Our upper-limb clinic fits working adults who want a powered hand they can wear bare, with its works open to view. We need a motor-driven prosthetic right hand, moved by muscle signals, to bolt to our forearm sockets.

1. Each of the five digits must close and open on its own. The thumb must also set anywhere from beside the fingers to opposite them, through 90 degrees, and stay there.
2. A digit held straight must lift 0.5 kg at its tip.
3. A finger must go from straight to fully closed in 1.2 s or less.
4. A grip must hold without drawing current, and must stay if the supply is cut.
5. The supply is our 7.4 V two-cell battery, carried in the socket. The signals come from two electrode pairs and a reference. All leads arrive through the middle of the socket ring.
6. The socket ring is fixed: a 25 mm pilot, five M4 screws equally spaced on a 33 mm circle that enter the hand by 4.5 mm, and a 3 mm dowel at 21 mm radius, in line with one screw.
7. Length from socket face to fingertip: 350 mm at most. Forearm part: 90 mm across at most. Width over the knuckles: 100 mm at most.
8. Mass without battery and socket: 580 g.
9. A 20 N knock on one straight fingertip must leave nothing bent.
10. It is used daily, indoors and dry.
11. A damaged digit or a worn moving part must be replaceable at the bench without scrapping the rest of the hand.
12. We expect 50 hands a year. This is a premium product: function and appearance come before cost, within reason. The maker is a small precision-engineering workshop. It has no budget for moulds or dies, and one fitter assembles each hand.

# The design

**What the brief asks of a finger**

Half a kilogram is 4.9 N at the tip. The index finger is the worst case, with joints 94.5, 52.5 and 21 mm from its end. If all three turn equally, the tip moves 168 mm per radian, so the finger needs 4.9 × 168 = 0.82 N m from its drive. It must also turn 90 degrees at each joint within 1.2 s, and then hold with no current.

**Where five motors fit**

Independent digits mean five drives. I choose 20 mm planetary gearmotors. Side by side in the palm they take 5 × 20 = 100 mm before any walls, which is the whole width allowed, and they would fill a palm that should be open. In the forearm they stand on a 54 mm circle, inside a collar 79 mm across. The price is length and a cable path through the wrist.

A sixth motor for the thumb's swing would add 58 g. The wearer sets that joint with the other hand instead.

**One tendon for three joints**

A motor at each joint is out of the question on mass. A single tendon through three free joints is light, but the tip folds back under a pinch. So each finger has one closing tendon and two crossed coupling cords. These let the middle joint bend no further than the knuckle, and the tip no further than the middle joint. Their levers are equal in pairs, 4.4 and 3.5 mm, so the joints turn one to one. A spring opens the digit.

The cost is that a finger stops closing when its first link meets the object. It does not wrap.

**From motor to fingertip**

The tendon winds at 4.4 mm radius. The gearmotor's rated 0.35 N m gives 0.35 / 0.0044 = 80 N. I allow 17% loss in the liner and 18% in a straight digit, which leaves 54 N. The three tendon levers add up to 17.3 mm, so 54 × 17.3 = 0.93 N m. The return spring takes 0.02, and 0.91 N m remains, or 5.4 N at the index tip. Bending lengthens the levers, so straight is the worst position.

Full closing takes up 39 mm of tendon, which is 1.4 turns. At 90 rpm that takes 0.94 s.

The thumb has two joints with a combined lever of 12.7 mm, so 54 × 12.7 = 0.69 N m, and 0.66 after its spring. Over 138 mm per radian that gives 4.8 N. At the controller's 1.2 A limit this rises to 5.8 N.

**A pull the gearbox shaft cannot take**

At the current limit the spool sees 96 N sideways, and the gearbox shaft allows 75 N. A 6 × 10 × 3 ball bearing therefore sits half in the motor plate, 7.7 mm below the tendon. A 24.8 mm spacer holds its other half and puts the gearbox well below it, so the shaft's share is 96 × 7.7 / 19 = 39 N and the bearing takes 135 N.

**Holding without current**

Holding by current would heat each winding with 1² × 1.5 = 1.5 W for as long as the grip lasts. A two-way roller lock between motor and gears holds 1 N m at the output, against a peak drive torque of 0.42.

The thumb's swing is held by friction. A screw presses its barrel on a lining through two disc springs with 325 N, for an estimated 0.9 N m. Half a kilogram pushing sideways on the straight thumb needs 4.9 × 99 mm = 0.49 N m.

**Cast hand, printed housings**

The palm is a tree of struts carrying four knuckle blocks at four different angles. Milling it would need many set-ups. Sintered nylon is too weak: I estimate 76 MPa in the struts at full grip. A356 aluminium yields near 185 MPa and can be investment cast from a printed wax, with no die. The links are investment cast in the same alloy, hollow, with 1.2 mm walls. All are polished and nickel plated. Inside a finger link the tendon touches only the end lips, which have a 4 mm radius, five times the tendon's diameter. In a straight finger it also rides on the links' tongues.

The collar, end cap, board cover, caps, spring brackets and fluted column carry more detail and less stress, so they are sintered in PA12. The motor plate, wrist plate and socket flange are 6061-T6, turned or milled. Both plates are recessed from below to save mass. Spools, spacers and tie rods are turned aluminium. The cord rollers are phosphor bronze.

**The load path to the socket**

Five 4.5 mm tie rods run from the socket flange to the motor plate, so the hand does not depend on the end cap or the board for support. With 0.5 kg on each of four fingertips and the forearm level, the flange sees about 7 N m including the hand's own weight. The most loaded rod takes 2 × 7 / (5 × 0.0205) = 137 N.

**Cords, leads and board**

Tendons are 0.8 mm braided Vectran, 800 N at break. Each leaves its spool level and turns upward at 11 mm radius in a filled PTFE liner inside the column. The finger tendons then cross the open palm to their knuckles. The thumb's rises through its hollow lower pivot, so swinging the thumb does not change its length. Coupling and return cords are 1 mm Vectran with spliced eyes, held on pins and springs.

One 48 mm round board in the end cap holds the electrode amplifiers, controller and five motor bridges. Each motor has a six-wire lead with a keyed plug. Battery and electrode leads come up through the flange's 25 mm bore.

Other bought parts include flanged polymer bushes, hardened pins, extension springs and standard screws.

**Assembly and repair**

Bearings, spacers and gearmotors go into the motor plate from below, and long screws from above clamp them. Spools follow from above and the collar from below. The thumb is pivoted in the palm, the palm and column are screwed to the wrist plate, and the fingers are pinned on. That hand stands on the motor plate, and the tie rods pull it down. Cap, board, cover and flange close the lower end. Last, the fingers' return cords are hooked on their springs, and each tendon is knotted in its spool and wound taut.

The four knuckle pins are slotted screws, so a finger can be unpinned from the side. Its tendon is unknotted at the spool and its return cord unhooked, but a coupling cord still ties it to the palm. To free that, the fitter drives out the middle joint's pin through its punch hole and releases the cord's eye.

**Check against the brief**

1. Independent digits and 90 degree thumb setting: met by layout. The friction that holds the thumb, and full opening by the weak return springs, are to be tested.
2. 0.5 kg at a tip: to be tested on the fingers. They reach 5.4 N at worst against 4.9, if the friction losses are no higher than I allow. Missed on the thumb at rated current, 4.8 N; it gets there only at the current limit. A 7 mm core on the thumb's spool, instead of 8, would give (54 × 12.7 × 4.4 / 3.9 − 23) / 138 = 5.4 N, and put 44 N on the gearbox shaft at the limit, still under 75. That rests on the same friction losses, so the thumb's lift is to be tested too.
3. Closing time: met, 0.94 s.
4. Grip without current: met, 1 N m of lock against 0.42.
5. Battery, electrodes and lead entry: met.
6. Socket ring: met. The flange is 4.8 mm thick for 4.5 mm of screw.
7. Size: met, with about 311 mm at the highest point of the middle finger's swing, 79 mm at the forearm and about 90 mm over the knuckles.
8. Mass: missed. I estimate 666 g, of which the gearmotors are 5 × 58.3 = 292 g. To save the 86 g, each gearmotor would have to weigh 41 g and pull as hard. The clinic must say whether it takes 666 g or a weaker hand with lighter motors.
9. 20 N knock: to be tested. I estimate 122 MPa in the palm.
10. Daily indoor use: to be tested. Joints and spools are unsealed, so dust and water get in.
11. Repair: missed in part. A finger should come off as described, to be tried on the first hand. The thumb comes off only when the palm is unscrewed and the bonded lower pivot is freed. But the pins that hold coupling cords in the palm, in the fingers' first links and in the thumb have no punch holes, so changing a worn cord may cost the piece that holds its pin. In the palm the next knuckle would block a punch, so all these pins must become slotted screws like the knuckle pins, which come out the way they went in.
12. Volume and tooling: met with no moulds or dies. Cost is not worked out.

Two more weak spots remain. The bare metal tips are slippery: at a friction of 0.2, a 4.8 N pinch lifts only 2 × 0.2 × 4.8 = 1.9 N. A hot drink or a knife can slip from them, so each tip needs a bonded rubber pad, cut from sheet, whose grip and wear are to be tested. And the return spring opens a nearly straight index finger with only 23 / 168 = 0.14 N at the tip, so dirt in a joint can stop it.

**Slippery tips and trapped pins**

The model that follows still has the bare tips, the old thumb spool and the pressed cord pins. These three hold up its release, and so does the clinic's answer on mass.

design.py (build123d, millimetres) builds the pieces and their assembly, and ends with product, the parts list, where each made piece names the folder of its shop programs. Its other words: bodies: what moves as one, the first standing still; joins: how the copies of a body hold; joints: a tree, each at 0 in the pose drawn; holds_by: the pair that keeps a setting, or hand, or load; flexible: thin and springy; stops: copies that meet at the end of a range; couples: gears, screws, belts and cables; cables: drawn only; order: each copy with the way it comes from, and how far; show: about six seconds of the product at work; stands: false if it is held, hung or bolted down; mounted: what a wall, door or bench holds; part_of: the larger machine; in_place: wound, tied or threaded where it sits; yearly: how many are made in a year; spec: the ratings, loads, sizes and flows of such a product; drives: what moves each axis; tools: tool points with their payload. Part 1 of 3:

FILE: design.py
"""Myoelectric right hand: five gearmotors in the forearm close five digits by tendons, and springs open them."""

import math
from typing import NamedTuple

from build123d import *


# ---- Forearm: z runs up its axis from the end cap
DRIVES, DRIVE_R, DRIVE_CLOCK = 5, 27, -86  # the first drive stands in front, the others follow anticlockwise
DRIVE_ANGLES = [DRIVE_CLOCK + k * 360 / DRIVES for k in range(DRIVES)]
GAP_ANGLES = [a + 180 / DRIVES for a in DRIVE_ANGLES]
CAP_Z, CAP_H, CAP_WALL, CAP_LOBE_R, CAP_CORE_R, CAP_BLEND = 0.3, 16, 1.2, 12.4, 26.3, 2
# The wearer's socket has a ring with a 25 pilot, a 3 dowel and five M4 screws on a 33 circle, which enter the flange 4.5
BASE_D, BASE_T, BASE_BORE, BASE_PCD, BASE_THREAD, BASE_DOWEL, BASE_DOWEL_R = 49, 4.8, 25, 33, 4, 3, 21
BASE_HOLE_D, BASE_HOLE_R = 5, 20  # lighten it
COVER_T, COVER_PLAY, COVER_TAB, COVER_TAB_R, BOSS_D = 1.2, 0.25, 16, 26, 6.6
BOARD_D, BOARD_T, BOARD_Z, BOARD_HOLE = 48, 1.2, 7.2, 4.3
ROD_D, ROD_R, ROD_PLAY, ROD_CHAMFER = 4.5, 20.5, 0.4, 0.3
ROD_FOOT_D, ROD_THREAD, ROD_SLOT, STUD_D, STUD_L, CAP_HOLE = 3.9, 6.5, (1, 0.8), 3, 6.2, 4
COLLAR_D, COLLAR_Z, COLLAR_H, COLLAR_WALL, COLLAR_LUG, COLLAR_SCREW_R, COLLAR_LIP_R = 79, 54, 31, 1, 1.5, 31, 36.1
COLLAR_BOSS_D, COLLAR_BOSS_BORE, COLLAR_BOSS_FLOOR = 7, 4.6, 2
FACET_R, FACET_H, FACET_ANGLES = 38.2, 26.5, (-180, -107, -59, 22, 94)
PLATE_Z = COLLAR_Z + COLLAR_H
PLATE_T, PLATE_D, PLATE_TOP_D, PLATE_BORE, PLATE_EDGE = 7, 74.4, 73, 34, 0.6
RECESS_D, RECESS_H, LIP_D, LIP_T = 71.8, 4.8, 8.4, 0.8
ROD_L, ROD_FOOT_L = PLATE_Z + RECESS_H - BASE_T, CAP_H - BASE_T

# ---- Gearmotor, spacer, bearing MR106 and spool
MOTOR_D, MOTOR_PLAY, MOTOR_Z, ENCODER_D, ENCODER_L = 20, 0.4, 65, 18.5, 2.7
GEARBOX_L, LOCK_L, CAN_L, SLEEVE_BORE, SLEEVE_FROM = 20, 4, 25.5, 19, 10  # the motor's sleeve reaches over the lock and half the gearbox
PILOT_D, PILOT_H, FACE_PCD, FACE_THREAD, FACE_HOLE = 10, 2, 14, 4, 2.2
SHAFT_D, SHAFT_FLAT, SHAFT_L, SHAFT_CUT = 4, 3.5, 8.3, 6.1
OUTLET_R, OUTLET = 23, (4, 10, 1.8)  # where the leads leave the encoder
BEARING_BORE, BEARING_D, BEARING_W, INNER_RING_D, OUTER_RING_BORE = 6, 10, 3, 7.2, 8.8
# The spacer sets the gearbox far below the bearing: a pull of 96 N on the spool puts 135 N on the bearing and 39 N across the shaft
SPACER_D, SPACER_WAIST, SPACER_FLANGE, SPACER_SHOULDER, SPACER_L = 17.6, 11.6, 1.4, 1, PLATE_Z + RECESS_H - MOTOR_Z
MOTOR_L, BEARING_Z, SPOOL_Z = GEARBOX_L + LOCK_L + CAN_L, PLATE_Z + PLATE_T - LIP_T - BEARING_W, MOTOR_Z + PILOT_H + 0.5
SPACER_SEAT = MOTOR_Z + SPACER_L - BEARING_Z  # the bearing sits half in the spacer and half in the plate, and centres them
JOURNAL_D, JOURNAL_L, STEM_D, STEM_TOP = 5.97, BEARING_Z + BEARING_W - SPOOL_Z, 6.8, 27.6
FLANGE_D, FLANGE_T, CORE_D, GROOVE_W, HUB_D, HUB_T = 14, 1.8, 8, 2, 11.8, 4.2
SPOOL_BORE, SPOOL_FLAT, SPOOL_BORE_L, PILOT_HOLE = 4.03, 3.53, 6, 3  # a D bore takes the torque from the shaft's flat
SPOOL_H, FLANGE_ROUND, HUB_ROUND = STEM_TOP + FLANGE_T + GROOVE_W + HUB_T, 0.8, 1.9
KNOT_BORE, KNOT_BORE_Z, HUB_BORE = 4.5, 8, (7, 2.4)  # the tendon's stopper knot lies in the hollow stem
KNOT_HOLE_D, KNOT_HOLE_Z = 1.2, SPOOL_H - HUB_T - 0.7
DEAD_WRAP, WRAP_START = 330, -15  # degrees of tendon that stay on the core when the digit is straight

# ---- Cords: braided Vectran, which does not creep. Their eyes are spliced and prestretched on a pin jig, so that none needs a clamp
TENDON_D, CORD_D, EYE_L = 0.8, 1, 1.5  # 800 and 1200 N at break; from a pin's middle to the throat of the eye on it
WIND_R = (CORE_D + TENDON_D) / 2
TENDON_Z = SPOOL_Z + STEM_TOP + FLANGE_T + TENDON_D / 2 + 0.1

# ---- Wrist: the hand's sizes are measured from the middle of the wrist plate's top
WRIST_Z, WRIST_LEAN, WRIST_D, WRIST_T, EDGE = 119, 3, 59, 6, 0.4
WRIST_RECESS_D, WRIST_SKIN = 56.6, 2.6  # the column stands in a recess of its underside
WRIST = Pos(0, 0, WRIST_Z) * Rot(0, -WRIST_LEAN, 0)
COLUMN_Z = PLATE_Z + PLATE_T
COLUMN_R, FLUTE_R, COLUMN_WALL, DECK_T, COLUMN_BOSS_D, COLUMN_BOSS_H = 25, 8.6, 1.3, 1.5, 7.6, 6
COLUMN_RIB = (8.5, 1.8)  # from each tie rod's boss up to the deck
COLUMN_SLOTS = [(-44, 15.5, 1.2, 9, 1.5), (244, 1.7, 4.4, 0.9, 0.6)]  # angle, height of the middle, width, height and depth
ARCH_D, ARCH_TOP, ARCH_ANGLE = 5.6, 10.6, 18.5  # an opening on each side of every spool
PEG_D, PEG_HOLE, PEG_R, PEG_ANGLE = 2.8, 3, 19.8, GAP_ANGLES[0] + 14  # clocks the column
DECK_SCREWS = [(-11.4, -18.4), (-19.5, 6), (-1.5, 20.5), (20, 4.5)]  # sunk in the plate's top
LINER_D, LINER_BORE, LINER_BEND, LINER_OUT, DUCT_D, DUCT_BORE, MOUTH_D = 2, 1, 11, 2.5, 4.2, 2.3, 1.5
# A web across the bend of each finger's duct takes the tendon's pull to the flute's wall and the deck; the four meet in a post
DUCT_WEB, DUCT_POST = 1.3, (6, 12)  # the post's diameter and height
DUCT_SKIN = 0.8  # the wall that the thumb's duct keeps where it passes over a tie rod's insert
# The fingers' liners rise through a window of the plate, and draw out upward
LINER_EXITS, WINDOW_AT, WINDOW_SPAN, WINDOW_W, WINDOW_PLAY = [(4.5, -0.6), (-0.6, 1.4), (-6.4, 1.4), (-11, 0)], (-3.3, 0.2), 15.4, 7, 0.4
SPRING_PITCH, SPRING_D, SPRING_WIRE, SPRING_COILS, SPRING_BODY = 9.3, 6.5, 0.8, 14, 16
# The springs' lower eyes pass the plate, and a rod under it takes each pair
SPRING_ROD_D, SPRING_ROD_L, SPRING_ROD_PLAY, SPRING_HOLE_D = 2, 22, 0.5, 7.2
SPRING_ROD_Z = -WRIST_SKIN - SPRING_ROD_D / 2
EYE_POCKETS = [(9, 4), (SPRING_HOLE_D, SPRING_D)]  # length and depth in the column's deck, rear and front; the outer ones open into a flute
# The middle of each bracket and its screw. The rear one, for index and middle finger, stands behind the trunk
BRACKETS = [((8.4, 10.5), (8.4, 17.2)), ((-14.1, -10), (-17.5, -2.8))]
BRACKET_H, SOCKET_D, SPRING_BOSS_D, BRIDGE, EAR_D, EAR_T = 5.7, 7, 8.8, (5, 2.4), 6.6, 3.4
FAIRLEADS, FAIRLEAD_D = {"ring": (-10.4, -8.5, 52), "little": (-20.2, -8.4, 41.6)}, 4.4  # beads behind two struts, which keep the front springs upright


# ---- Digits: each link runs up z from its pin, its palm side is -y, and it bends about +x
# The links are hollow investment castings. They are polished, the cords' lips are lapped with abrasive cord, and electroless nickel plates them hard inside and out.
class Hinge(NamedTuple):
    shoulder: float  # from the pin to the outer link's shoulder
    cheek: float  # radius of the inner link's cheeks
    tongue: float  # radius of the tongue on the palm side
    floor: float  # from the pin to the floor of the fork
    leaves: float  # lever at which the tendon leaves the floor
    enters: float  # lever at which it enters the shoulder
    lip: float  # from the pin to where the outer link's channel begins to flare
    back: float  # lever of the cord behind the pin: a knuckle's return cord, or the coupling cord of the joint before
    front: float  # lever of the coupling cord on the roller, equal to the next joint's back lever times their ratio
    pin: tuple  # diameter and length
    travel: float  # degrees
    eye: tuple = ()  # y and z of the pin in the tongue that takes the back cord's eye
    anchor: tuple = ()  # y and z of the pin in the fork that takes the front cord's eye
    side: int = 1  # on which the roller lies


MCP = Hinge(7.2, 6.9, 6.2, 8.3, 4.8, 6.5, 12, 3.6, 4.4, (3, 16), 90, (4.1, 5.5), (6.2, -5.8))
PIP = Hinge(6, 5.7, 5.3, 7.9, 4.8, 5.3, 10.8, 4.4, 3.5, (3, 14), 90, (3.3, 4.7), (4.4, -7.7))
DIP = Hinge(5.3, 5, 4.6, 7.1, 4.2, 4.6, 9.6, 3.5, 0, (2, 12), 90)
THUMB_MCP = Hinge(10.6, 9.5, 8, 8.4, 5.8, 6.8, 14, 3.6, 4.6, (3, 14), 60, (), (4, -12), -1)
THUMB_IP = Hinge(7.4, 7, 5.4, 7.7, 5.3, 4.3, 11, 3.45, 0, (2, 12), 80)
WALL, SHOULDER_T, TONGUE_W, TIP_TONGUE_W, FORK_W, TONGUE_PLAY, STOP_GAP = 1.2, 1.4, 6, 5.6, 7, 0.5, 0.05
# A nose under each outer tongue meets a bar in the fork when the joint is straight; a knuckle's shoulder meets a land on its block
NOSE_FRONT, NOSE_BACK, BAR_T, LAND, BACK_WALL_RISE = -1.4, 0.8, 1.2, 7.6, 2.2
BUSHES, BUSH_GRIP, BUSH_PLAY, BUSH_FACE = {3: (4.5, 5, 7.5, 0.75), 2: (3.5, 3, 5, 0.5)}, 0.04, 0.04, 3.3  # by the pin: diameter, length, and the flange's diameter and thickness
ROLLER_W, ROLLER_RIM, ROLLER_ROOM = 1.5, 0.3, 0.55
RIM_FRONT, RIM_BACK, KNUCKLE_RIM_BACK, RIM_LIP = 146, -60, -40, 166  # angles of the ends of the rim round a roller, and of the lip in front of it
ROLLER_X = BUSH_FACE - ROLLER_W / 2
PIN_GRIP, PIN_MOUTH, PIN_STEP, KNURL_L = 0.05, 0.5, 0.5, 2  # on the diameter: seat, lead-in and the shoulder that stops the pin
KNUCKLE_PIN_PLAY, KNUCKLE_PIN_THREAD = 0.03, 3.6  # the knuckles' pins screw into the far cheek, and out again
ANCHOR, EYE_PIN, EYE_ROOM, PIN_BOSS_D = (2, 10), (2, 6), 1.9, 4.4
CHANNEL_D, CHANNEL_SLOPE, LIP_R, LANE_W, LANE_END, KNUCKLE_LANE_END, CORE_PRINT = 1.6, 0.15, 4, 1.2, -112, -88, 2.5
LIP_L = LIP_R * math.sin(math.radians(45))
ARCH_H, FULLNESS = 3, 0.45
PROXIMAL_SECTIONS = [(17.8, 17.2), (17.4, 16.4), (16.4, 15.2)]  # width and depth at the shoulder, half way and at the outer pin
LITTLE_SECTIONS = [(14.6, 16), (16.4, 17.6), (15.2, 15.2)]
MIDDLE_SECTIONS = [(14.8, 14.8), (14.5, 14.1), (13.6, 13)]
TIP_L, TIP_BASE_D, SLIM_TIP_D, BROAD_TIP_D, TIP_BORE, TIP_END_T = 21, 13.3, 10.6, 11.8, 5.2, 2
TIP_HOLE_D, TIP_HOLE_Z, TIP_BACK_Z, ANCHOR_Z, TIP_LEVER = 2, 16.8, 9.5, 14, 3.3
SCOOP_L, SCOOP_FROM, SCOOP_TO = 13, 8.3, 7.2  # the flat on the index finger's palm side
FLANK_X, FLANK_W, FLANK_FROM, FLANK_TO = 8.1, 5, 14, 10  # the shallow groove in each side of the long proximals


class Finger(NamedTuple):
    knuckle: tuple
    turn: float  # toward the thumb
    fan: float
    lean: float  # backward
    bend: float
    proximal: float
    middle: float
    side: int = -1  # from which the pins go into its knuckle block
    block: float = 12.5  # from the pin down to the knuckle block's underside
    hole: float = -1.5  # y of the tendon's hole there
    skew: float = 0  # of the block's anchor pin, where drill and punch have to pass behind the index knuckle


FINGERS = {
    "index": Finger((27, 12, 90.5), 6, 2, 20, 19, 42, 31.5, 1),
    "middle": Finger((0.5, 14, 97), 9, -2, 25, 43, 47, 27.5, skew=10),
    "ring": Finger((-25, 11, 85), 11, -10, 30, 58, 47, 27.5),
    "little": Finger((-43, -6, 74.5), 17, -16, 26, 54, 27, 22, -1, 10.5, -2.5),
}
BLOCK_W, BLOCK_BACK_Y, BLOCK_FLOOR, CORD_HOLE_Y = 17.5, 1, 2.2, 4.8
KNUCKLE_CAP, SHORT_CAP, KNUCKLE_CAP_T, KNUCKLE_SCREW_Z = (19.4, 5.5), (15, 6.8), 2, 11  # diameters, and heights above the block's underside
BLOCK_BACK = BLOCK_BACK_Y + BLOCK_W / 2

# ---- Thumb
THUMB_AT, THUMB_SWING, THUMB_SWING_RANGE, THUMB_RISE = (16.5, -12), 15, 90, 37
THUMB_KNUCKLE, THUMB_BEND, THUMB_PROXIMAL_L = (23.8, 34.8), 18.5, 50.5
MOUNT_BLOCK_H, MOUNT_LUG_Z, MOUNT_H, MOUNT_LUG_R, MOUNT_LUG_FROM = 13.5, 29.5, 34.2, 7, -10.5
SCALLOP_AT, SCALLOP_DEPTH, SCALLOP_ANGLE = (3, -9.8), 4, 60
# The barrel's two corners meet the walls of its cradle at the ends of the swing
BARREL_D, BARREL_W, BARREL_TOP, BARREL_FRONT, BARREL_FACET, CRADLE_T, CRADLE_REACH = 14.2, 15, 29.2, 4, (2.6, 7.2), 1.6, 5
BARREL_HOLES, BARREL_HOLE_D, BARREL_HOLE_R = [(26, 22.4), (-50, 20.4)], 2, 5.2  # angle and height
BARREL_HOLLOW = (18.5, 23.2)
BARREL_CORNER_Z, BARREL_BEND = 18.6, 5  # the tendon's one bend
PIVOT_D, PIVOT_SEAT, PIVOT_L, PIVOT_HEAD_D, PIVOT_HEAD_T, LOWER_PIVOT_Z = 5.96, 6, 7, 7.5, 1, 10  # hollow, for the liner
RUN_TO_Z, RELIEF_D = 16.5, 6.4  # the barrel is drilled to size so far, and clears the pivot's end above
# The upper pivot is a screw. Through two disc springs it presses the barrel on the block's lining with 325 N: 0.9 N m of friction
DISCS, DISC_D, DISC_BORE, DISC_T, DISC_H, THRUST_T = 2, 10, 5.2, 0.5, 0.56, 0.5
DISC_POCKET_D, DISC_POCKET_Z, LINING = 10.4, 27.2, (14, 9, 0.5)
SCREW_D, SCREW_PITCH, SCREW_THREAD, TRUNNION_D, TRUNNION_RUN, TRUNNION_L = 8, 0.75, 5.3, 4.96, 5, 4.2
SCREW_SLOT, SCREW_CHAMFER = (1.5, 1.2), 0.5
SCREW_Z, BARREL_Z = DISC_POCKET_Z + THRUST_T + DISCS * DISC_H, MOUNT_BLOCK_H + LINING[2]
METACARPAL_ROWS = [(-21.2, 13.8, 20.4, -0.1), (-7, 15.2, 20.6, 0), (THUMB_MCP.cheek + 1, 16, 20.6, 0.1)]  # z, width, depth, y
METACARPAL_HEEL = [(-32.6, 11, 11.6, -5.6), METACARPAL_ROWS[0]]  # the rounded foot
THUMB_SEAM_Z = 28.5  # the sleeve stands proud of the nose
THUMB_SLEEVE_ROWS = [(THUMB_MCP.shoulder, 19.6, 19.6, 0.6), (THUMB_SEAM_Z, 20.2, 21.2, 0.4)]
THUMB_NOSE_ROWS = [(THUMB_SEAM_Z, 18.8, 19.8, 0.4), (40, 17, 19, 0.2), (50, 14.8, 15.6, 0.3), (58.5, 12.4, 12.4, 0.4)]
THUMB_PAD, THUMB_PAD_W, THUMB_PAD_ROUND = [(11, 11), (12.2, THUMB_SEAM_Z), (10.8, 40.5)], 11.5, 1.8  # y and z along the raised back
THUMB_TIP_ROWS = [(THUMB_IP.shoulder, 16.4, 2.5, 0), (18.5, 16.2, 3.5, 8), (27.5, 15.2, 6.2, 18), (36.8, 13.4, 9.4, 20)]  # z, diameter, y, lean
MCP_HEEL, IP_HEEL = (6, (10.4, -1.5), 9.8), (6.6, (10.4, -3.8), 8.6)  # how far the tongue reaches to the back at its sole, at its heel (y and z) and at the shoulder
HEEL_HOLE_D, HEEL_HOLE_AT, HEEL_HOLE_L, FLOOR_NOTCH = 1.2, (1.8, 3), 2.5, (7, 3)
POST_AT, SPRING_WINDOW, THUMB_COILS, THUMB_SPRING_BODY = (0, 6.2, 36.3), 8.4, 9, 10.8  # the thumb's spring hangs on a pin inside the proximal link

# ---- Palm: one investment casting with the thumb's mount; x, y, z and diameter along each strut
PALM_SCREWS, PALM_THREAD, PALM_BOSS_D = [(-24.8, -4), (-4, -20), (12.8, -1.5), (-0.6, -8), (16, -19.4), (23, -6.6)], 6.2, 5.4
PALM_DOWELS, DOWEL, DOWEL_IN, DOWEL_PLAY = [(5.6, -17), (22.6, -14.2)], (2, 8), 5.5, 0.05
STRUTS = {
    "little edge": [(-24.8, -4, -1, 6.4), (-26.3, -5, 18.5, 6.1), (-28.6, -8.9, 34, 6.4), (-32.3, -12.5, 47, 6.4), (-36.8, -14.2, 57, 6.4), (-43.4, -12.4, 67.6, 5.8)],
    "front": [(-4, -20, -1, 6.2), (-4, -19.8, 16, 6), (-4.4, -18, 32.5, 6.3), (-6.6, -15, 44.5, 6.8), (-12, -12.5, 54.3, 6.8),
              (-17.5, -12, 60.6, 6.6), (-26.5, -13, 64, 5.8), (-32, -12, 66, 5.6), (-35.5, -9.5, 70, 5.2)],
    "ring fork": [(-15, -12, 58.5, 6.2), (-14.3, -8, 64.5, 6), (-14, -2.5, 70.5, 5.4), (-15.5, 2, 75.5, 5.4), (-17.5, 4.5, 78.5, 5)],
    "ring bridge": [(-36, -5.5, 71, 4.4), (-31.5, -2.5, 72, 4.4), (-28.5, 0.5, 74, 4.8), (-27.8, 3, 77.5, 4.6)],
    "middle bridge": [(-16.2, 3, 76.6, 3.8), (-12.8, 3.2, 79.9, 5.4), (-9, 3, 83.5, 5.6), (-5, 4.6, 86.8, 5.6), (-3.8, 6.6, 89, 5)],
    "stem": [(9.6, -7.4, 59.5, 3.6), (11.8, -3.8, 66.5, 6), (13.7, -0.6, 73.3, 7.4), (19, 2, 77, 5.6), (22, 3.8, 80, 5.6), (22.4, 5.2, 82.5, 5)],
    "middle fork": [(12.4, -2, 70.5, 6.4), (11.6, 0.4, 76.5, 6.4), (8.4, 3, 81.5, 5.6), (6.9, 6, 86.5, 5.6), (6.8, 7.6, 89.3, 5)],
    "index edge": [(12.8, -1.5, -1, 6.4), (12.2, -2.9, 20, 6.2), (13.7, -2.5, 37, 6.4), (19, -1.5, 48.5, 6.4), (26, -0.8, 58.5, 6.4),
                   (31, 1.2, 69, 6.2), (32.6, 4.6, 79, 5.8), (32.4, 6, 82, 5.4)],
    "brace": [(-35, -13.5, 54.5, 3.4), (-27.5, -12, 47, 3.4), (-18.5, -11.3, 40.2, 3.4), (-11, -13.6, 34.6, 3.5), (-4.6, -17.6, 30.8, 3.8)],
    "rib": [(3.9, -16.2, 36, 2), (4.1, -18.2, 32, 4), (4.2, -18.6, 26.5, 3.4), (4.3, -18.4, 20.5, 1.8)],
}
FORK_BLEND, TWIG_BLEND, ROOT_BLEND = 3, 2, 1
MOUNT_PLAN = [(6.2, -19.5), (15.5, -23), (21, -20), (26, -13), (26, -5), (21.4, -2.8), (8, -2.8)]
PLAN_CORNER, TRUNK_WALL, SQUARENESS = 1.2, 1.3, 4.5
TRUNK_ROWS = [(24, 15, 14.8, -12.2, 3.5), (28.5, 14, 14, -12.2, 3), (33, 11.8, 12.8, -12.2, 1.9), (37.5, 9.6, 11.2, -12.4, 0.4), (42, 9, 9.6, -12.4, -0.6),
              (46.5, 8.4, 7.4, -12.5, -2.8), (51, 4.6, 4.2, -12.9, -8.2)]  # z, width, depth, y, x; straight below the first
TRUNK_SCOOPS, TRUNK_SCOOP = [(0.6, -21.6, 27), (7.4, -21.4, 26)], (15, 3.6)  # middle; length and half width
# The web twists from the neck up to the fork: z, then x, y and radius of its left and of its right edge, and the thickness between them
WEB_ROWS = [(41, -1.4, -12, 2.2, 1.4, -12.6, 2.4, 4.2), (45.5, -3.6, -11.4, 2.4, 2.4, -12.6, 3, 3.6), (49.5, -4.4, -10.2, 2.4, 5.6, -12, 3.3, 3.6),
            (53.5, -2.4, -8.4, 2.5, 8, -10.8, 3.3, 3.4), (57.5, 1.5, -6.4, 2.5, 9.9, -8.8, 3.2, 3.4), (62, 6.3, -4.2, 2.5, 11, -6.4, 3, 4),
            (66, 10.2, -2.8, 2.3, 11.8, -4.2, 2.6, 5), (70, 11.8, -1.9, 1.7, 13, -2.1, 1.8, 3.4)]
LENS = ((-2.6, -13.4, 49.6), (6.2, -8.9, 59), 2.5)  # the hollow in its face: both ends, and the half width

# ---- Board sockets: Molex Pico-Lock for the motors, JST PH for the battery, JST GH for the electrodes
SOCKET_R, SOCKET, PLUG_NOSE, PLUG_GRIP, LEAD_PITCH, LEAD_D = 19.1, (6.1, 12.8, 2), (4, 9.6, 1.4), (3, 11, 1.9), 1.5, 0.9
SOCKET_FRONT = SOCKET_R + 3.3
BATTERY_SOCKET, BATTERY_AT, EMG_SOCKET, EMG_AT = (15.9, 5, 6.6), (0, 5), (9.5, 4.2, 4.2), (0, -6)

# ---- Fasteners: head diameter, head height and key
CAP_HEADS = {2: (3.8, 2, 1.5)}
SUNK_HEADS = {2: (4.48, 1.24, 1.3), 2.5: (5.6, 1.55, 1.5)}
CLEAR = {2: 2.4, 2.5: 2.9, 3: 3.2}
TAP_DRILL, PITCH, RUN_OUT = {2: 1.6, 2.5: 2.05, 4: 3.3}, {2: 0.4, 2.5: 0.45, 3: 0.5, 4: 0.7}, 1.4
INSERT_L = 4
UP, DOWN = (Align.CENTER, Align.CENTER, Align.MIN), (Align.CENTER, Align.CENTER, Align.MAX)
FLIP, ALONG_X, BACKWARD = Rot(180, 0, 0), Rot(0, 90, 0), Rot(-90, 0, 0)


def polar(r, angle):
    return r * math.cos(math.radians(angle)), r * math.sin(math.radians(angle))


def at(place, *point):
    return (place * Pos(*point)).position


def way(place, *direction):
    return (at(place, *direction) - place.position).normalized()


def drive_place(k, z):
    return Rot(0, 0, DRIVE_ANGLES[k]) * Pos(DRIVE_R, 0, z)


def knuckle_place(finger):
    return Pos(finger.knuckle) * Rot(0, 0, finger.turn) * Rot(0, finger.fan, 0) * Rot(-finger.lean, 0, 0)


def finger_places(finger):
    """Knuckle block, proximal phalanx, middle phalanx and tip."""
    block, bend = WRIST * knuckle_place(finger), Rot(finger.bend, 0, 0)
    proximal = block * bend
    middle = proximal * Pos(0, 0, finger.proximal) * bend
    return block, proximal, middle, middle * Pos(0, 0, finger.middle) * bend


MOUNT = WRIST * Pos(THUMB_AT)
THUMB_BASE = MOUNT * Rot(0, 0, -90 - THUMB_SWING)
THUMB_FORK = Pos(0, *THUMB_KNUCKLE) * Rot(THUMB_RISE - 90, 0, 0)
THUMB_PROXIMAL = THUMB_BASE * THUMB_FORK * Rot(THUMB_BEND, 0, 0)
THUMB_IP_BEND = THUMB_BEND * THUMB_IP.travel / THUMB_MCP.travel
THUMB_TIP = THUMB_PROXIMAL * Pos(0, 0, THUMB_PROXIMAL_L) * Rot(THUMB_IP_BEND, 0, 0)
THUMB_END = Pos(0, THUMB_TIP_ROWS[-1][2], THUMB_TIP_ROWS[-1][0]) * Rot(-THUMB_TIP_ROWS[-1][3], 0, 0)
THUMB_ANCHOR = THUMB_END * Pos(0, 0, ANCHOR_Z - TIP_L)
DIGITS = ["thumb", *FINGERS]
LINKS = {name: finger_places(finger) for name, finger in FINGERS.items()}
UNDERSIDES = {name: LINKS[name][0] * Pos(0, 0, -finger.block) for name, finger in FINGERS.items()}
EXITS = [THUMB_AT, *LINER_EXITS]
EYE_R = (SPRING_D - SPRING_WIRE) / 2


def spring_place(seat, aim):
    """A spring hung on a rod along x and pointing at the place that its cord goes to; the origin is the middle of that eye."""
    ahead, rod = (Vector(aim) - Vector(seat)).normalized(), Vector(1, 0, 0)
    upright = (ahead - rod * ahead.X).normalized()
    wire = Vector(seat) - upright * (SPRING_ROD_D + SPRING_WIRE + 0.04) / 2
    return Location(Plane(wire + ahead * EYE_R, x_dir=rod - ahead * ahead.X, z_dir=ahead))


def spring_end(body):
    """From the middle of one eye to the end of the other."""
    return body + 3 * EYE_R + SPRING_WIRE / 2


CORD_HOLES = {name: at(knuckle_place(finger), 0, CORD_HOLE_Y, -finger.block) for name, finger in FINGERS.items()}
SPRING_SEATS = [(x + side * SPRING_PITCH / 2, y, SPRING_ROD_Z) for (x, y), _ in BRACKETS for side in (1, -1)]
SPRINGS = {name: spring_place(seat, FAIRLEADS.get(name, CORD_HOLES[name])) for name, seat in zip(FINGERS, SPRING_SEATS)}
THUMB_SPRING = spring_place(POST_AT, (0, THUMB_MCP.back, 0))


# ================================================================ shapes that several pieces share

class Casting(NamedTuple):
    pattern: Part  # the outside
    core: Part  # the hollow, the fork's slot and the cords' ways
    holes: list  # drilled along the x of a place: place, diameter, start and end


def pipe(path, d):
    return Solid.sweep(Face(Wire.make_circle(d / 2, Plane(path @ 0, z_dir=path % 0))), path)


def bore(a, b, d, past=0.0):
    """A straight channel from a to b, which runs on by past at each end."""
    along = (Vector(b) - Vector(a)).normalized()
    return Solid.make_cylinder(d / 2, (Vector(b) - Vector(a)).length + 2 * past, Plane(Vector(a) - along * past, z_dir=along))


def drilled(casting):
    with BuildPart() as part:
        add(casting.pattern)
        add(casting.core, mode=Mode.SUBTRACT)
        for place, d, start, end in casting.holes:
            add(bore(at(place, start, 0, 0), at(place, end, 0, 0), d), mode=Mode.SUBTRACT)
    return part.part


def limb(rows, inset=0.0):
    """A smooth body along z through full, rounded sections (z, width, depth, y)."""
    with BuildPart() as body:
        for z, width, depth, y in rows:
            with BuildSketch(Plane.XY.offset(z)):
                with Locations((0, y)):
                    RectangleRounded(width - 2 * inset, depth - 2 * inset, FULLNESS * min(width, depth) - inset)
        loft()
    return body.part


def across(profile, width, x=0.0):
    """A side profile in y and z, extruded evenly about x."""
    with BuildPart() as slab:
        extrude(Plane.YZ.offset(x - width / 2) * profile, amount=width, dir=(1, 0, 0))
    return slab.part


def side_polygon(*corners):
    with BuildSketch() as profile:
        Polygon(*corners, align=None)
    return profile.sketch


def side_box(y0, z0, y1, z1, width=30.0, x=0.0):
    return across(side_polygon((y0, z0), (y1, z0), (y1, z1), (y0, z1)), width, x)


def bent(start, corner, end, radius):
    """A straight, a bend round the corner and another straight."""
    first, second = (corner - start).normalized(), (end - corner).normalized()
    back = radius * math.tan(math.radians(first.get_angle(second) / 2))
    into, out = corner - first * back, corner + second * back
    return Wire([Edge.make_line(start, into), Edge.make_tangent_arc(into, first, out), Edge.make_line(out, end)])


def entered(place, side):
    """A pin's place, turned so that the pin comes from the given side: 1 for +x, -1 for -x."""
    return place * Rot(0, 0, 90 + 90 * side)


def pin_mouth(place, pin):
    """The cast lead-in of a pin's seat."""
    r, mouth, entry = (pin[0] - PIN_GRIP) / 2 - 0.1, (pin[0] + PIN_MOUTH) / 2, pin[1] / 2
    with BuildPart() as hole:
        with BuildSketch():
            Polygon((-entry - 7, 0), (0.6 - entry, 0), (0.6 - entry, r), (-entry - 0.1, mouth), (-entry - 7, mouth), align=None)
        revolve(axis=Axis.X)
    return place * hole.part


def pin_seat(place, pin, punched=True):
    """A seat down to the shoulder that stops the pin; the smaller hole beyond lets a punch in."""
    d, half = pin[0], pin[1] / 2
    return [(place, d - PIN_STEP, -half, half + 4)] * punched + [(place, d - PIN_GRIP, -half, half)]


def pin_bosses(place, gap):
    return [bore(at(place, side * gap / 2, 0, 0), at(place, side * 12, 0, 0), PIN_BOSS_D) for side in (-1, 1)]


def thrust_d(hinge):
    """The face round a pin on which the bush's flange runs."""
    return BUSHES[hinge.pin[0]][2] + 0.7


def tongue_width(hinge):
    return TONGUE_W if hinge.front else TIP_TONGUE_W


def tongue_holes(hinge):
    """The bush's seat, and that of the pin for the back cord's eye."""
    half = tongue_width(hinge) / 2
    return [(Pos(), BUSHES[hinge.pin[0]][0], -half, half + 0.5)] + [(Pos(0, *hinge.eye), EYE_PIN[0] - PIN_GRIP, -half, half + 0.5) for _ in hinge.eye[:1]]


def diagonal(inner, outer, length):
    """Where a link's coupling cord leaves the roller on one pin and meets the back of the next, and its slope."""
    slope = math.degrees(math.asin((inner.front + outer.back) / length))
    return Vector(inner.side * ROLLER_X, *polar(inner.front, 180 - slope)), Vector(0, *polar(outer.back, -slope)) + Vector(0, 0, length), slope


def coupling_way(inner, outer, length, width=ROLLER_W + 0.6):
    """The coupling cord's way from the roller through the shoulder."""
    start, end, _ = diagonal(inner, outer, length)
    low, high = (start + (end - start) * (z - start.Z) / (end.Z - start.Z) for z in (inner.front / 2, inner.shoulder + SHOULDER_T + 0.5))
    half = CHANNEL_D / 2 + 0.1
    return across(side_polygon((low.Y - half, low.Z), (low.Y + half, low.Z), (high.Y + half, high.Z), (high.Y - half, high.Z)), width, inner.side * (BUSH_FACE - width / 2))


def lip(start, ahead, beyond):
    """A channel's mouth. Its palm side falls away in an arc, on which the tendon bends."""
    plane = Plane(start, x_dir=Vector(0, -1, 0) + ahead * ahead.Y, z_dir=ahead)
    with BuildPart() as mouth:
        for angle in (0, 15, 30, 45, 60):
            sag, length = polar(LIP_R, angle)
            with BuildSketch(plane.offset(length)) as section:
                with Locations(((LIP_R - sag) / 2, 0)):
                    Ellipse((CHANNEL_D + LIP_R - sag) / 2 + 0.05, CHANNEL_D / 2 + (LIP_R - sag) / 6 + 0.04)
        loft()
        extrude(section.sketch, amount=beyond, dir=ahead)
    return mouth.part


def tendon_ends(inner, outer, length):
    """The straight between a link's two lips; in a short link its ends draw together, so that it has no jog."""
    top, middle = length - outer.floor - LIP_L, (inner.enters + outer.leaves) / 2
    half = min(inner.enters - middle, CHANNEL_SLOPE * (top - inner.lip) / 2)
    return Vector(0, -middle - half, inner.lip), Vector(0, half - middle, top)


def tendon_channel(inner, outer, length):
    low, high = tendon_ends(inner, outer, length)
    ahead = (high - low).normalized()
    return [bore(low, high, CHANNEL_D, 0.1), lip(low, -ahead, max(inner.lip - inner.shoulder - 3.2, 0.5)), lip(high, ahead, 0.5)]


def lip_pads(inner, outer, length):
    """The metal that stands in a link's hollow round its two lips."""
    low, high = tendon_ends(inner, outer, length)
    return [side_box(-15, 0, low.Y + 0.2, low.Z + 0.6), side_box(-15, high.Z - 0.5, high.Y + 0.3, length)]


def recessed(hinge, outline):
    """A tongue from its side outline, with the recesses for the bush's flange and for the roller, which opens over a lip for the cord."""
    _, _, flange, thickness = BUSHES[hinge.pin[0]]
    with BuildPart() as tongue:
        add(across(outline, tongue_width(hinge)))
        if hinge.front:
            room, back = hinge.front + ROLLER_ROOM, KNUCKLE_RIM_BACK if hinge is MCP else RIM_BACK
            lip_middle = polar(room + LIP_R, RIM_LIP)
            with BuildSketch() as recess:
                Polygon((0, 0), polar(room, RIM_FRONT), lip_middle, (-20, -20), polar(25, back), align=None)
                with Locations(lip_middle):
                    Circle(LIP_R, mode=Mode.SUBTRACT)
                Circle(room)
            add(across(recess.sketch, ROLLER_W, hinge.side * ROLLER_X), mode=Mode.SUBTRACT)
            add(bore((hinge.side * (thickness - BUSH_FACE), 0, 0), (-hinge.side * TONGUE_W, 0, 0), flange + 0.3), mode=Mode.SUBTRACT)
    return tongue.part


def finger_tongue(hinge):
    sole = TONGUE_PLAY - hinge.floor
    with BuildSketch() as outline:
        Circle(hinge.tongue)
        Rectangle(2 * hinge.tongue, hinge.shoulder, align=(Align.CENTER, Align.MIN))
        if hinge is not MCP:
            with BuildLine():
                heel = polar(hinge.tongue - 0.2, -35)
                Polyline(heel, (0, 0), (NOSE_FRONT, 0), (NOSE_FRONT, sole + 0.2), (NOSE_BACK, sole + 0.1))
                SagittaArc((NOSE_BACK, sole + 0.1), heel, -0.3)
            make_face()
    return recessed(hinge, outline.sketch)


def back_lane(hinge):
    """The groove in which the back cord wraps round the pin; it leads through the shoulder into the hollow."""
    r, out, top = hinge.back - CORD_D / 2, hinge.floor + 0.5, hinge.shoulder + SHOULDER_T + 0.5
    first, last = (hinge.eye[0] - EYE_ROOM, hinge.eye[0] + EYE_ROOM) if hinge.eye else (r - 1.6, r + 0.6)
    angle = KNUCKLE_LANE_END if hinge is MCP else LANE_END
    start, end = Vector(polar(r, angle)), (first, math.sqrt(r * r - first * first))
    ramp = start + Vector(polar(hinge.tongue, angle - 90))
    with BuildSketch() as groove:
        with BuildLine():
            ThreePointArc(start, (r, 0), end)
            Polyline(end, (first, top), (last, top), (last, hinge.shoulder), (out, hinge.shoulder), (out, -out), (ramp.X, -out), ramp, start)
        make_face()
    return across(groove.sketch, LANE_W)


def arch(hinge, depth):
    """The bevel on a shoulder's palm side, in which the tendon's channel opens."""
    y, z = -hinge.tongue, hinge.shoulder
    with BuildPart() as notch:
        add(across(side_polygon((y, z - 1), (y, z), (2 * -depth - y, z + 2 * ARCH_H + 1), (2 * -depth - y, z - 1)), 30))
        add(bore((0, 0, z), (0, -20, z), 2 * ARCH_H + 0.6), mode=Mode.INTERSECT)
    return notch.part


def dome(width, depth):
    """A link's last section, turned about the outer pin."""
    with BuildPart() as end:
        with BuildSketch():
            RectangleRounded(width, depth, FULLNESS * min(width, depth))
            split(bisect_by=Plane.XZ, keep=Keep.BOTTOM)
        revolve(axis=Axis.X, revolution_arc=180)
    return end.part


def round_cheeks(hinge, depth):
    """What is cut away round the cheeks, so that the next link's shoulder can swing."""
    r, back = hinge.cheek, depth / 2 + 0.8
    with BuildSketch() as waste:
        with BuildLine():
            ThreePointArc((-r, 0), (0, r), polar(r, 20))
            Polyline(polar(r, 20), (back, -hinge.floor + 1), (20, 0), (20, 20), (-20, 20), (-20, -hinge.floor - 3), (-r, -hinge.floor), (-r, 0))
        make_face()
    return across(waste.sketch, 30)


def finger_slot(hinge, depth):
    """The slot between the cheeks. It leaves the bar that stops the nose, and opens into the hollow behind it."""
    room, bar, low, out = hinge.tongue + TONGUE_PLAY, NOSE_FRONT - STOP_GAP, -hinge.floor - 2, depth / 2 + CORE_PRINT
    wall, rise, top = depth / 2 - WALL - 1.6, BACK_WALL_RISE - hinge.floor, hinge.cheek + CORE_PRINT
    return across(side_polygon((-out, -hinge.floor), (1.1 - hinge.leaves, -hinge.floor), (bar - BAR_T, -room), (bar, -room), (bar, low), (wall, low), (wall, rise),
                               (out, rise), (out, top), (-out, top)), FORK_W)


def phalanx(length, sections, inner, outer, scoop=False, flanks=False):
    """A link with a tongue at the inner hinge and a fork at the outer one."""
    fork, floor, depth = Pos(0, 0, length), length - outer.floor, sections[-1][1]
    rows = [(z, *section, 0) for z, section in zip((inner.shoulder, (inner.shoulder + length) / 2, length), sections)]
    anchors = [entered(fork * Pos(0, *outer.anchor), outer.side) for _ in outer.anchor[:1]]
    flat = across(side_polygon((-SCOOP_TO, floor + 1), (-12, floor + 1), (-12, floor - SCOOP_L), (-SCOOP_FROM, floor - SCOOP_L)), 30)
    with BuildPart() as pattern:
        add(limb(rows))
        add(fork * dome(*sections[-1]))
        add(fork * round_cheeks(outer, depth), mode=Mode.SUBTRACT)
        add(finger_tongue(inner))
        if scoop:
            add(flat, mode=Mode.SUBTRACT)
        for side in (-1, 1) if flanks else ():
            with BuildSketch(Plane.YZ.offset(side * FLANK_X)):
                with Locations((0, (FLANK_FROM + length - FLANK_TO) / 2)):
                    SlotOverall(length - FLANK_TO - FLANK_FROM, FLANK_W, 90)
            extrude(amount=side * 2, mode=Mode.SUBTRACT)
        add([pin_mouth(fork, outer.pin), *(pin_mouth(place, ANCHOR) for place in anchors)], mode=Mode.SUBTRACT)
    with BuildPart() as core:
        add(limb(rows, WALL))
        add(side_box(-15, inner.shoulder + SHOULDER_T, 15, length - thrust_d(outer) / 2, 2 * (FLANK_X - WALL) if flanks else 30), mode=Mode.INTERSECT)
        bar = side_box(-15, floor - 1.2, NOSE_FRONT - STOP_GAP, length)
        add([bar, *lip_pads(inner, outer, length), *(boss for place in anchors for boss in pin_bosses(place, FORK_W)), *[Pos(0, WALL) * flat] * scoop], mode=Mode.SUBTRACT)
        for way_through in (fork * finger_slot(outer, depth), back_lane(inner), coupling_way(inner, outer, length), *tendon_channel(inner, outer, length), arch(inner, sections[0][1] / 2)):
            add(way_through)
    return Casting(pattern.part, core.part, tongue_holes(inner) + pin_seat(fork, outer.pin) + [hole for place in anchors for hole in pin_seat(place, ANCHOR, False)])


def tip_way():
    """The tendon's way from its lip to the anchor pin."""
    return Vector(0, -TIP_LEVER, DIP.lip), Vector(0, -(ANCHOR[0] + TENDON_D) / 2, ANCHOR_Z)


def fingertip(end_d):
    """Both cords end in the bore, where the anchor pin is pressed through their eyes."""
    (low, high), anchor, r, flat = tip_way(), Pos(0, 0, ANCHOR_Z), TIP_BORE / 2, DIP.tongue
    roof, sole = TIP_L - TIP_END_T, DIP.shoulder + SHOULDER_T
    back = across(side_polygon((flat, 0), (flat, TIP_BACK_Z - 1), (TIP_BASE_D / 2, TIP_BACK_Z), (TIP_BASE_D / 2 + 1, 0)), 30)
    with BuildPart() as pattern:
        with BuildSketch(Plane.XZ):
            with BuildLine():
                ThreePointArc((TIP_BASE_D / 2, DIP.shoulder), ((TIP_BASE_D + end_d) / 4 + 0.25, (DIP.shoulder + TIP_L) / 2), (end_d / 2, TIP_L - 0.3))
                Polyline((end_d / 2, TIP_L - 0.3), (end_d / 2 - 0.3, TIP_L), (0, TIP_L), (0, DIP.shoulder), (TIP_BASE_D / 2, DIP.shoulder))
            make_face()
        revolve(axis=Axis.Z)
        add(back, mode=Mode.SUBTRACT)
        add(finger_tongue(DIP))
        add(pin_mouth(anchor, ANCHOR), mode=Mode.SUBTRACT)
    with BuildPart() as core:
        with BuildSketch(Plane.XZ):
            Polygon((0, sole), (TIP_BASE_D / 2 - WALL, sole), ((TIP_BASE_D + end_d) / 4 + 0.2 - WALL, (DIP.shoulder + TIP_L) / 2), (end_d / 2 + 0.2 - WALL, roof), (r, roof),
                    (r, TIP_L - 0.3), (r + 0.3, TIP_L), (r + 0.3, TIP_L + CORE_PRINT), (0, TIP_L + CORE_PRINT), align=None)
        revolve(axis=Axis.Z)
        add([side_box(-15, 0, low.Y + 0.2, low.Z + 0.6), side_box(flat - WALL, 0, 15, TIP_BACK_Z + WALL), *pin_bosses(anchor, TIP_BORE)], mode=Mode.SUBTRACT)
        for way_through in (back_lane(DIP), bore(low, (low + high) / 2, CHANNEL_D, 0.1), lip(low, (low - high).normalized(), 2), arch(DIP, TIP_BASE_D / 2)):
            add(way_through)
    cross_hole = (Pos(0, 0, TIP_HOLE_Z) * Rot(0, 0, 90), TIP_HOLE_D, -TIP_BASE_D / 2, TIP_BASE_D / 2)
    return Casting(pattern.part, core.part, [*tongue_holes(DIP), *pin_seat(anchor, ANCHOR), cross_hole])


def thumb_tongue(hinge, heel):
    """A deep tongue, whose sole stands on the fork's floor when the joint is straight."""
    t, sole, top = hinge.tongue, STOP_GAP - hinge.floor, hinge.shoulder
    with BuildSketch() as outline:
        with BuildLine():
            ThreePointArc((-t, 0), (-0.62 * t, 0.72 * sole), (2, sole))
            Line((2, sole), (heel[0], sole))
            TangentArc(heel[1], (heel[0], sole), tangent=(0, -1))
            Polyline(heel[1], (heel[2], top - 0.2), (heel[2] - 2, top + 1), (2 - t, top + 1), (-t, top - 0.5), (-t, 0))
        make_face()
    return recessed(hinge, outline.sketch)


def thumb_lane(hinge, reach):
    """One groove round the pin takes the tendon in front and the cord behind, which goes on through the shoulder."""
    r, top, low, front = hinge.back - CORD_D / 2, hinge.shoulder + SHOULDER_T + 0.5, -hinge.floor - CORE_PRINT, -hinge.tongue - CORE_PRINT
    with BuildSketch() as groove:
        with BuildLine():
            ThreePointArc((-r, 0), (0, -r), (r, 0))
            Polyline((r, 0), (r, top), (reach, top), (reach, low), (front, low), (front, hinge.shoulder), (-r, hinge.shoulder), (-r, 0))
        make_face()
    return across(groove.sketch, LANE_W)


def thumb_cheeks(hinge):
    """What is cut away to leave two round cheeks."""
    r, lean = hinge.cheek, math.radians(hinge.travel)
    front, back = polar(r, 90 + hinge.travel), polar(r, 15)
    ledge = (front[0] - (front[1] + hinge.floor) / math.tan(lean), -hinge.floor)
    with BuildSketch() as waste:
        with BuildLine():
            ThreePointArc(front, (0, r), back)
            Polyline(back, (back[0] + 5.4, back[1] - 20), (25, back[1] - 20), (25, 25), (-25, 25), (-25, -hinge.floor - 6), ledge, front)
        make_face()
    return across(waste.sketch, 30)


def thumb_slot(hinge, inset=0.0, width=FORK_W):
    """The slot between the cheeks, whose floor is notched at the back; with an inset, the room that the hollow leaves for that floor."""
    out, floor, (notch, drop) = hinge.cheek + 5, -hinge.floor - inset, FLOOR_NOTCH
    return across(side_polygon((-out, floor), (notch - inset, floor), (notch + 1 - inset, floor - drop), (out, floor - drop - 0.8), (out, out), (-out, out)), width)


def cheek_pockets(hinge, body):
    """What is cored out of the thumb's cheeks, between their rims and the pin's boss; the body lies about the pin."""
    with BuildSketch() as ring_profile:
        Circle(hinge.cheek - WALL)
        Circle(thrust_d(hinge) / 2, mode=Mode.SUBTRACT)
    with BuildPart() as pockets:
        add(across(ring_profile.sketch, 30))
        add(body, mode=Mode.INTERSECT)
    return pockets.part


def insert_seat(d, length, beyond=1.5):
    """The hole for a heat-set insert, down from z = 0, with room for the screw's tip."""
    with BuildPart() as seat:
        Cylinder((d + 1) / 2, length, align=DOWN)
        Cylinder(CLEAR[d] / 2, length + beyond, align=DOWN)
    return seat.part


def tapped_hole(d, length):
    """A blind thread, down from z = 0, with the tap drill's run-out."""
    with BuildPart() as hole:
        Cylinder(d / 2, length, align=DOWN)
        Cylinder(TAP_DRILL[d] / 2, length + RUN_OUT, align=DOWN)
    return hole.part


def sunk_hole(d, length):
    """Clearance hole and countersink, down from z = 0."""
    head = SUNK_HEADS[d][0] / 2
    with BuildPart() as hole:
        Cylinder(CLEAR[d] / 2, length, align=DOWN)
        Cone(CLEAR[d] / 2, head, head - CLEAR[d] / 2, align=DOWN)
    return hole.part

# ================================================================ fingers and thumb

def index_proximal():
    return phalanx(FINGERS["index"].proximal, PROXIMAL_SECTIONS, MCP, PIP, scoop=True, flanks=True)


def long_proximal():
    return phalanx(FINGERS["middle"].proximal, PROXIMAL_SECTIONS, MCP, PIP, flanks=True)


def little_proximal():
    return phalanx(FINGERS["little"].proximal, LITTLE_SECTIONS, MCP, PIP)


def middle_phalanx(name):
    return phalanx(FINGERS[name].middle, MIDDLE_SECTIONS, PIP, DIP)


def barrel_way():
    """The tendon comes up through the lower pivot, and turns once toward the knuckle."""
    start = Vector(0, 0, LOWER_PIVOT_Z + PIVOT_L - 0.5)
    return bent(start, Vector(0, 0, BARREL_CORNER_Z), at(THUMB_FORK, 0, 0.6 - THUMB_MCP.leaves, -THUMB_MCP.floor - LIP_L), BARREL_BEND)


def metacarpal_body(inset=0.0):
    """The link's body."""
    root, lug, under = BARREL_FRONT + (2 * inset or -1), MOUNT_LUG_R + 0.5 + inset, BARREL_TOP - 0.2 - 1.8 * inset
    with BuildPart() as body:
        add([THUMB_FORK * limb(rows, inset) for rows in (METACARPAL_ROWS, METACARPAL_HEEL)])
        add(across(side_polygon((-30, -20), (root, -20), (root, under), (lug, under), (lug, 50), (-30, 50)), 30), mode=Mode.SUBTRACT)
    return body.part


def thumb_metacarpal():
    anchor, tendon, r, w = THUMB_FORK * Pos(0, *THUMB_MCP.anchor), barrel_way(), BARREL_D / 2, BARREL_W / 2
    with BuildPart() as pattern:
        with BuildSketch(Plane.XY.offset(BARREL_Z)) as barrel:
            with BuildLine():
                Polyline((r, 0), (w, BARREL_FRONT), BARREL_FACET, (-BARREL_FACET[0], BARREL_FACET[1]), (-w, BARREL_FRONT), (-r, 0))
                ThreePointArc((-r, 0), (0, -r), (r, 0))
            make_face()
            fillet(barrel.vertices().group_by(Axis.Y)[-2], 0.5)
        extrude(amount=BARREL_TOP - BARREL_Z)
        add(metacarpal_body())
        add([THUMB_FORK * thumb_cheeks(THUMB_MCP), pin_mouth(THUMB_FORK, THUMB_MCP.pin), pin_mouth(anchor, ANCHOR)], mode=Mode.SUBTRACT)
    with BuildPart() as chamber:  # in the barrel, round the rib that carries the tendon's bend
        add(bore((0, 0, BARREL_HOLLOW[0]), (0, 0, BARREL_HOLLOW[1]), BARREL_D - 2 * WALL))
        add(side_box(0, BARREL_HOLLOW[0], BARREL_FACET[1], BARREL_HOLLOW[1], 2 * BARREL_FRONT))
        add(side_box(-CHANNEL_D / 2 - WALL, 0, 15, MOUNT_H, CHANNEL_D + 2 * WALL), mode=Mode.SUBTRACT)
    with BuildPart() as core:
        add(metacarpal_body(WALL))
        pad = side_box(-15, -THUMB_MCP.floor - LIP_L - 0.5, 0.9 - THUMB_MCP.leaves, 0)
        add([THUMB_FORK * thumb_slot(THUMB_MCP, SHOULDER_T, 30), THUMB_FORK * pad, *pin_bosses(anchor, FORK_W)], mode=Mode.SUBTRACT)
        add(chamber.part)
        add(THUMB_FORK * cheek_pockets(THUMB_MCP, limb(METACARPAL_ROWS, WALL)))
        window = side_box(-1.5, -THUMB_MCP.floor - SHOULDER_T - 0.5, THUMB_MCP.back + 1.2, 0, BUSH_FACE + LANE_W, (LANE_W - BUSH_FACE) / 2)  # for the two cords
        for way_through in (THUMB_FORK * thumb_slot(THUMB_MCP), THUMB_FORK * window, pipe(tendon, CHANNEL_D), lip(tendon @ 1 - (tendon % 1) * 0.1, tendon % 1, 0.5),
                            bore((0, 0, BARREL_Z - CORE_PRINT), (0, 0, RUN_TO_Z), PIVOT_SEAT - 1), bore((0, 0, RUN_TO_Z - 0.5), (0, 0, RUN_TO_Z + 0.8), RELIEF_D)):
            add(way_through)
        add(bore((0, 0, DISC_POCKET_Z), (0, 0, BARREL_TOP + CORE_PRINT), DISC_POCKET_D))
    upward = Rot(0, -90, 0)
    holes = [(upward, PIVOT_SEAT, BARREL_Z, RUN_TO_Z - 0.4), (Rot(0, 90, 0), TRUNNION_RUN, -DISC_POCKET_Z, TRUNNION_L + 0.3 - SCREW_Z),
             *((Pos(0, 0, z) * Rot(0, 0, angle + 180), BARREL_HOLE_D, -w - 1, -BARREL_HOLE_R) for angle, z in BARREL_HOLES)]
    return Casting(pattern.part, core.part, holes + pin_seat(THUMB_FORK, THUMB_MCP.pin) + pin_seat(anchor, ANCHOR, False))


def thumb_pad(inset=0.0):
    """The raised back of the thumb's proximal link."""
    ridge = [(y - inset, z + inset * (1 - k)) for k, (y, z) in enumerate(THUMB_PAD)]
    with BuildPart() as pad:
        add(across(side_polygon((0, ridge[0][1]), *ridge, (0, ridge[-1][1])), THUMB_PAD_W - 2 * inset))
        fillet([e for e in pad.edges() if e.center().Y > ridge[-1][0] + 0.3 and abs(e.center().X) > 1], THUMB_PAD_ROUND - inset / 2)
    return pad.part


def thumb_proximal():
    length, post = THUMB_PROXIMAL_L, Pos(POST_AT)
    fork, floor = Pos(0, 0, length), length - THUMB_IP.floor
    sleeve = [THUMB_SLEEVE_ROWS[0], THUMB_NOSE_ROWS[0]]
    with BuildPart() as pattern:
        for body in (limb(THUMB_SLEEVE_ROWS), limb(THUMB_NOSE_ROWS), thumb_pad(), thumb_tongue(THUMB_MCP, MCP_HEEL)):
            add(body)
        add([fork * thumb_cheeks(THUMB_IP), pin_mouth(entered(fork, 1), THUMB_IP.pin), pin_mouth(post, ANCHOR)], mode=Mode.SUBTRACT)
    with BuildPart() as core:
        for body in (limb(sleeve, WALL), limb(THUMB_NOSE_ROWS, WALL), thumb_pad(WALL)):
            add(body)
        add([side_box(-15, 0, 15, THUMB_MCP.shoulder + SHOULDER_T), fork * thumb_slot(THUMB_IP, SHOULDER_T, 30), *lip_pads(THUMB_MCP, THUMB_IP, length),
             *pin_bosses(post, PIN_BOSS_D)], mode=Mode.SUBTRACT)
        window = side_box(-SPRING_WINDOW / 2, floor - SHOULDER_T - 0.5, SPRING_WINDOW / 2, length, FORK_W)  # the spring goes in here
        add(fork * cheek_pockets(THUMB_IP, fork.inverse() * limb(THUMB_NOSE_ROWS, WALL)))
        for way_through in (fork * thumb_slot(THUMB_IP), window, thumb_lane(THUMB_MCP, POST_AT[1] + 1), coupling_way(THUMB_MCP, THUMB_IP, length, BUSH_FACE), *tendon_channel(THUMB_MCP, THUMB_IP, length)):
            add(way_through)
    heel_hole = (Pos(HEEL_HOLE_AT[0], MCP_HEEL[1][0], HEEL_HOLE_AT[1]) * Rot(0, 0, -90), HEEL_HOLE_D, 0, HEEL_HOLE_L)
    return Casting(pattern.part, core.part, [*tongue_holes(THUMB_MCP), *pin_seat(entered(fork, 1), THUMB_IP.pin), *pin_seat(post, ANCHOR, False), heel_hole])


def thumb_tip_way():
    """The tendon's way from its lip to the anchor pin."""
    return Vector(0, 0.8 - THUMB_IP.enters, THUMB_IP.lip), at(THUMB_ANCHOR, 0, -(ANCHOR[0] + TENDON_D) / 2, 0)


def thumb_tip_body(inset=0.0):
    with BuildPart() as body:
        for z, d, y, lean in THUMB_TIP_ROWS:
            with BuildSketch(Plane(Pos(0, y, z) * Rot(-lean, 0, 0))):
                Circle(d / 2 - inset)
        loft()
    return body.part


def thumb_tip():
    (low, high), end = thumb_tip_way(), THUMB_TIP_ROWS[-1][1] / 2
    with BuildPart() as pattern:
        add(thumb_tip_body())
        with Locations(THUMB_END):
            Cone(end - 0.1, end - 0.9, 0.7, align=UP)
        add(thumb_tongue(THUMB_IP, IP_HEEL))
        add(pin_mouth(THUMB_ANCHOR, ANCHOR), mode=Mode.SUBTRACT)
    with BuildPart() as core:
        add(thumb_tip_body(WALL))
        add([side_box(-15, 0, 15, THUMB_IP.shoulder + SHOULDER_T), side_box(-15, 0, low.Y + 0.4, low.Z + 0.6), THUMB_END * side_box(-15, -1, 15, 5),
             *pin_bosses(THUMB_ANCHOR, TIP_BORE)], mode=Mode.SUBTRACT)
        for way_through in (bore(at(THUMB_END, 0, 0, -2), at(THUMB_END, 0, 0, CORE_PRINT + 1), TIP_BORE), thumb_lane(THUMB_IP, THUMB_IP.back + 2.2),
                            bore(low, (low + high) / 2, CHANNEL_D, 0.1), lip(low, (low - high).normalized(), 1)):
            add(way_through)
    return Casting(pattern.part, core.part, tongue_holes(THUMB_IP) + pin_seat(THUMB_ANCHOR, ANCHOR, False))


def make_index_proximal():
    return drilled(index_proximal())


def make_long_proximal():
    return drilled(long_proximal())


def make_little_proximal():
    return drilled(little_proximal())


def make_index_middle_phalanx():
    return drilled(middle_phalanx("index"))


def make_long_middle_phalanx():
    return drilled(middle_phalanx("middle"))


def make_little_middle_phalanx():
    return drilled(middle_phalanx("little"))


def make_slim_fingertip():
    return drilled(fingertip(SLIM_TIP_D))


def make_broad_fingertip():
    return drilled(fingertip(BROAD_TIP_D))


def make_thumb_metacarpal():
    return drilled(thumb_metacarpal())


def make_thumb_proximal():
    return drilled(thumb_proximal())


def make_thumb_tip():
    return drilled(thumb_tip())


def roller(hinge):
    """Runs on a joint's pin beside the tongue, so that the coupling cord does not slide; its outer face is z = 0."""
    hole, rim = (hinge.pin[0] + BUSH_PLAY) / 2, hinge.front - CORD_D / 2 + ROLLER_RIM
    with BuildPart() as part:
        with BuildSketch(Plane.XZ):
            Polygon((hole, 0), (rim, 0), (rim, -ROLLER_W), (hole, -ROLLER_W), align=None)
            with Locations((hinge.front, -ROLLER_W / 2)):
                Circle(CORD_D / 2, mode=Mode.SUBTRACT)
        revolve(axis=Axis.Z)
    return part.part


def make_knuckle_roller():
    return roller(MCP)


def make_joint_roller():
    return roller(PIP)


def make_thumb_pivot():
    """A hollow pivot; its head's underside is z = 0, and the liner is led in at the head."""
    r, head, hole = PIVOT_D / 2, PIVOT_HEAD_D / 2, DUCT_BORE / 2
    with BuildPart() as pivot:
        with BuildSketch(Plane.XZ):
            Polygon((hole, -PIVOT_L), (r - 0.3, -PIVOT_L), (r, 0.3 - PIVOT_L), (r, 0), (head, 0), (head, PIVOT_HEAD_T), (hole + PIVOT_HEAD_T, PIVOT_HEAD_T), (hole, 0), align=None)
        revolve(axis=Axis.Z)
    return pivot.part


def make_friction_screw():
    """M8 x 0.75, slotted; its shoulder is z = 0."""
    r, pin = SCREW_D / 2, TRUNNION_D / 2
    with BuildPart() as part:
        with BuildSketch(Plane.XZ):
            Polygon((0, -TRUNNION_L), (pin - 0.3, -TRUNNION_L), (pin, 0.3 - TRUNNION_L), (pin, 0), (r - SCREW_CHAMFER, 0), (r, SCREW_CHAMFER), (r, SCREW_THREAD),
                    (0, SCREW_THREAD), align=None)
        revolve(axis=Axis.Z)
        with Locations((0, 0, SCREW_THREAD)):
            Box(2 * SCREW_D, *SCREW_SLOT, align=DOWN, mode=Mode.SUBTRACT)
    return part.part


# ================================================================ palm and wrist

def stations(rows):
    """Even steps along a smooth line through rows of x, y, z and a size: the place, the heading and the size at each."""
    points = [Vector(row[:3]) for row in rows]
    line = Edge.make_spline(points, parameters=[sum((b - a).length for a, b in zip(points[:k], points[1:k + 1])) for k in range(len(rows))])
    marks, count = [line.param_at_point(p) for p in points], max(8, round(line.length / 3.5))
    for u in (k / count for k in range(count + 1)):
        k = max(i for i in range(len(rows) - 1) if marks[i] <= u + 1e-6)
        share = min((u - marks[k]) / (marks[k + 1] - marks[k]), 1)
        yield line @ u, line % u, rows[k][3] + (rows[k + 1][3] - rows[k][3]) * share * share * (3 - 2 * share)


def strut(rows):
    """A round branch that swells and thins."""
    return Solid.make_loft([Wire.make_circle(d / 2, Plane(point, x_dir=ahead.cross(Vector(0, 1, 0)).cross(ahead), z_dir=ahead)) for point, ahead, d in stations(rows)])


def blended(first, second, radius):
    """Two bodies that grow into each other, with a fillet along their seam."""
    with BuildPart() as joined:
        add(first)
        add(second)
        fillet(joined.edges(Select.NEW), radius)
    return joined.part


def spindle(a, b, r):
    """A body of revolution that is pointed at a and at b."""
    length = (Vector(b) - Vector(a)).length
    with BuildPart() as body:
        with BuildSketch(Plane.XZ):
            with BuildLine():
                ThreePointArc((0, 0), (r, length / 2), (0, length))
                Line((0, length), (0, 0))
            make_face()
        revolve(axis=Axis.Z)
    return Location(Plane(a, z_dir=Vector(b) - Vector(a))) * body.part
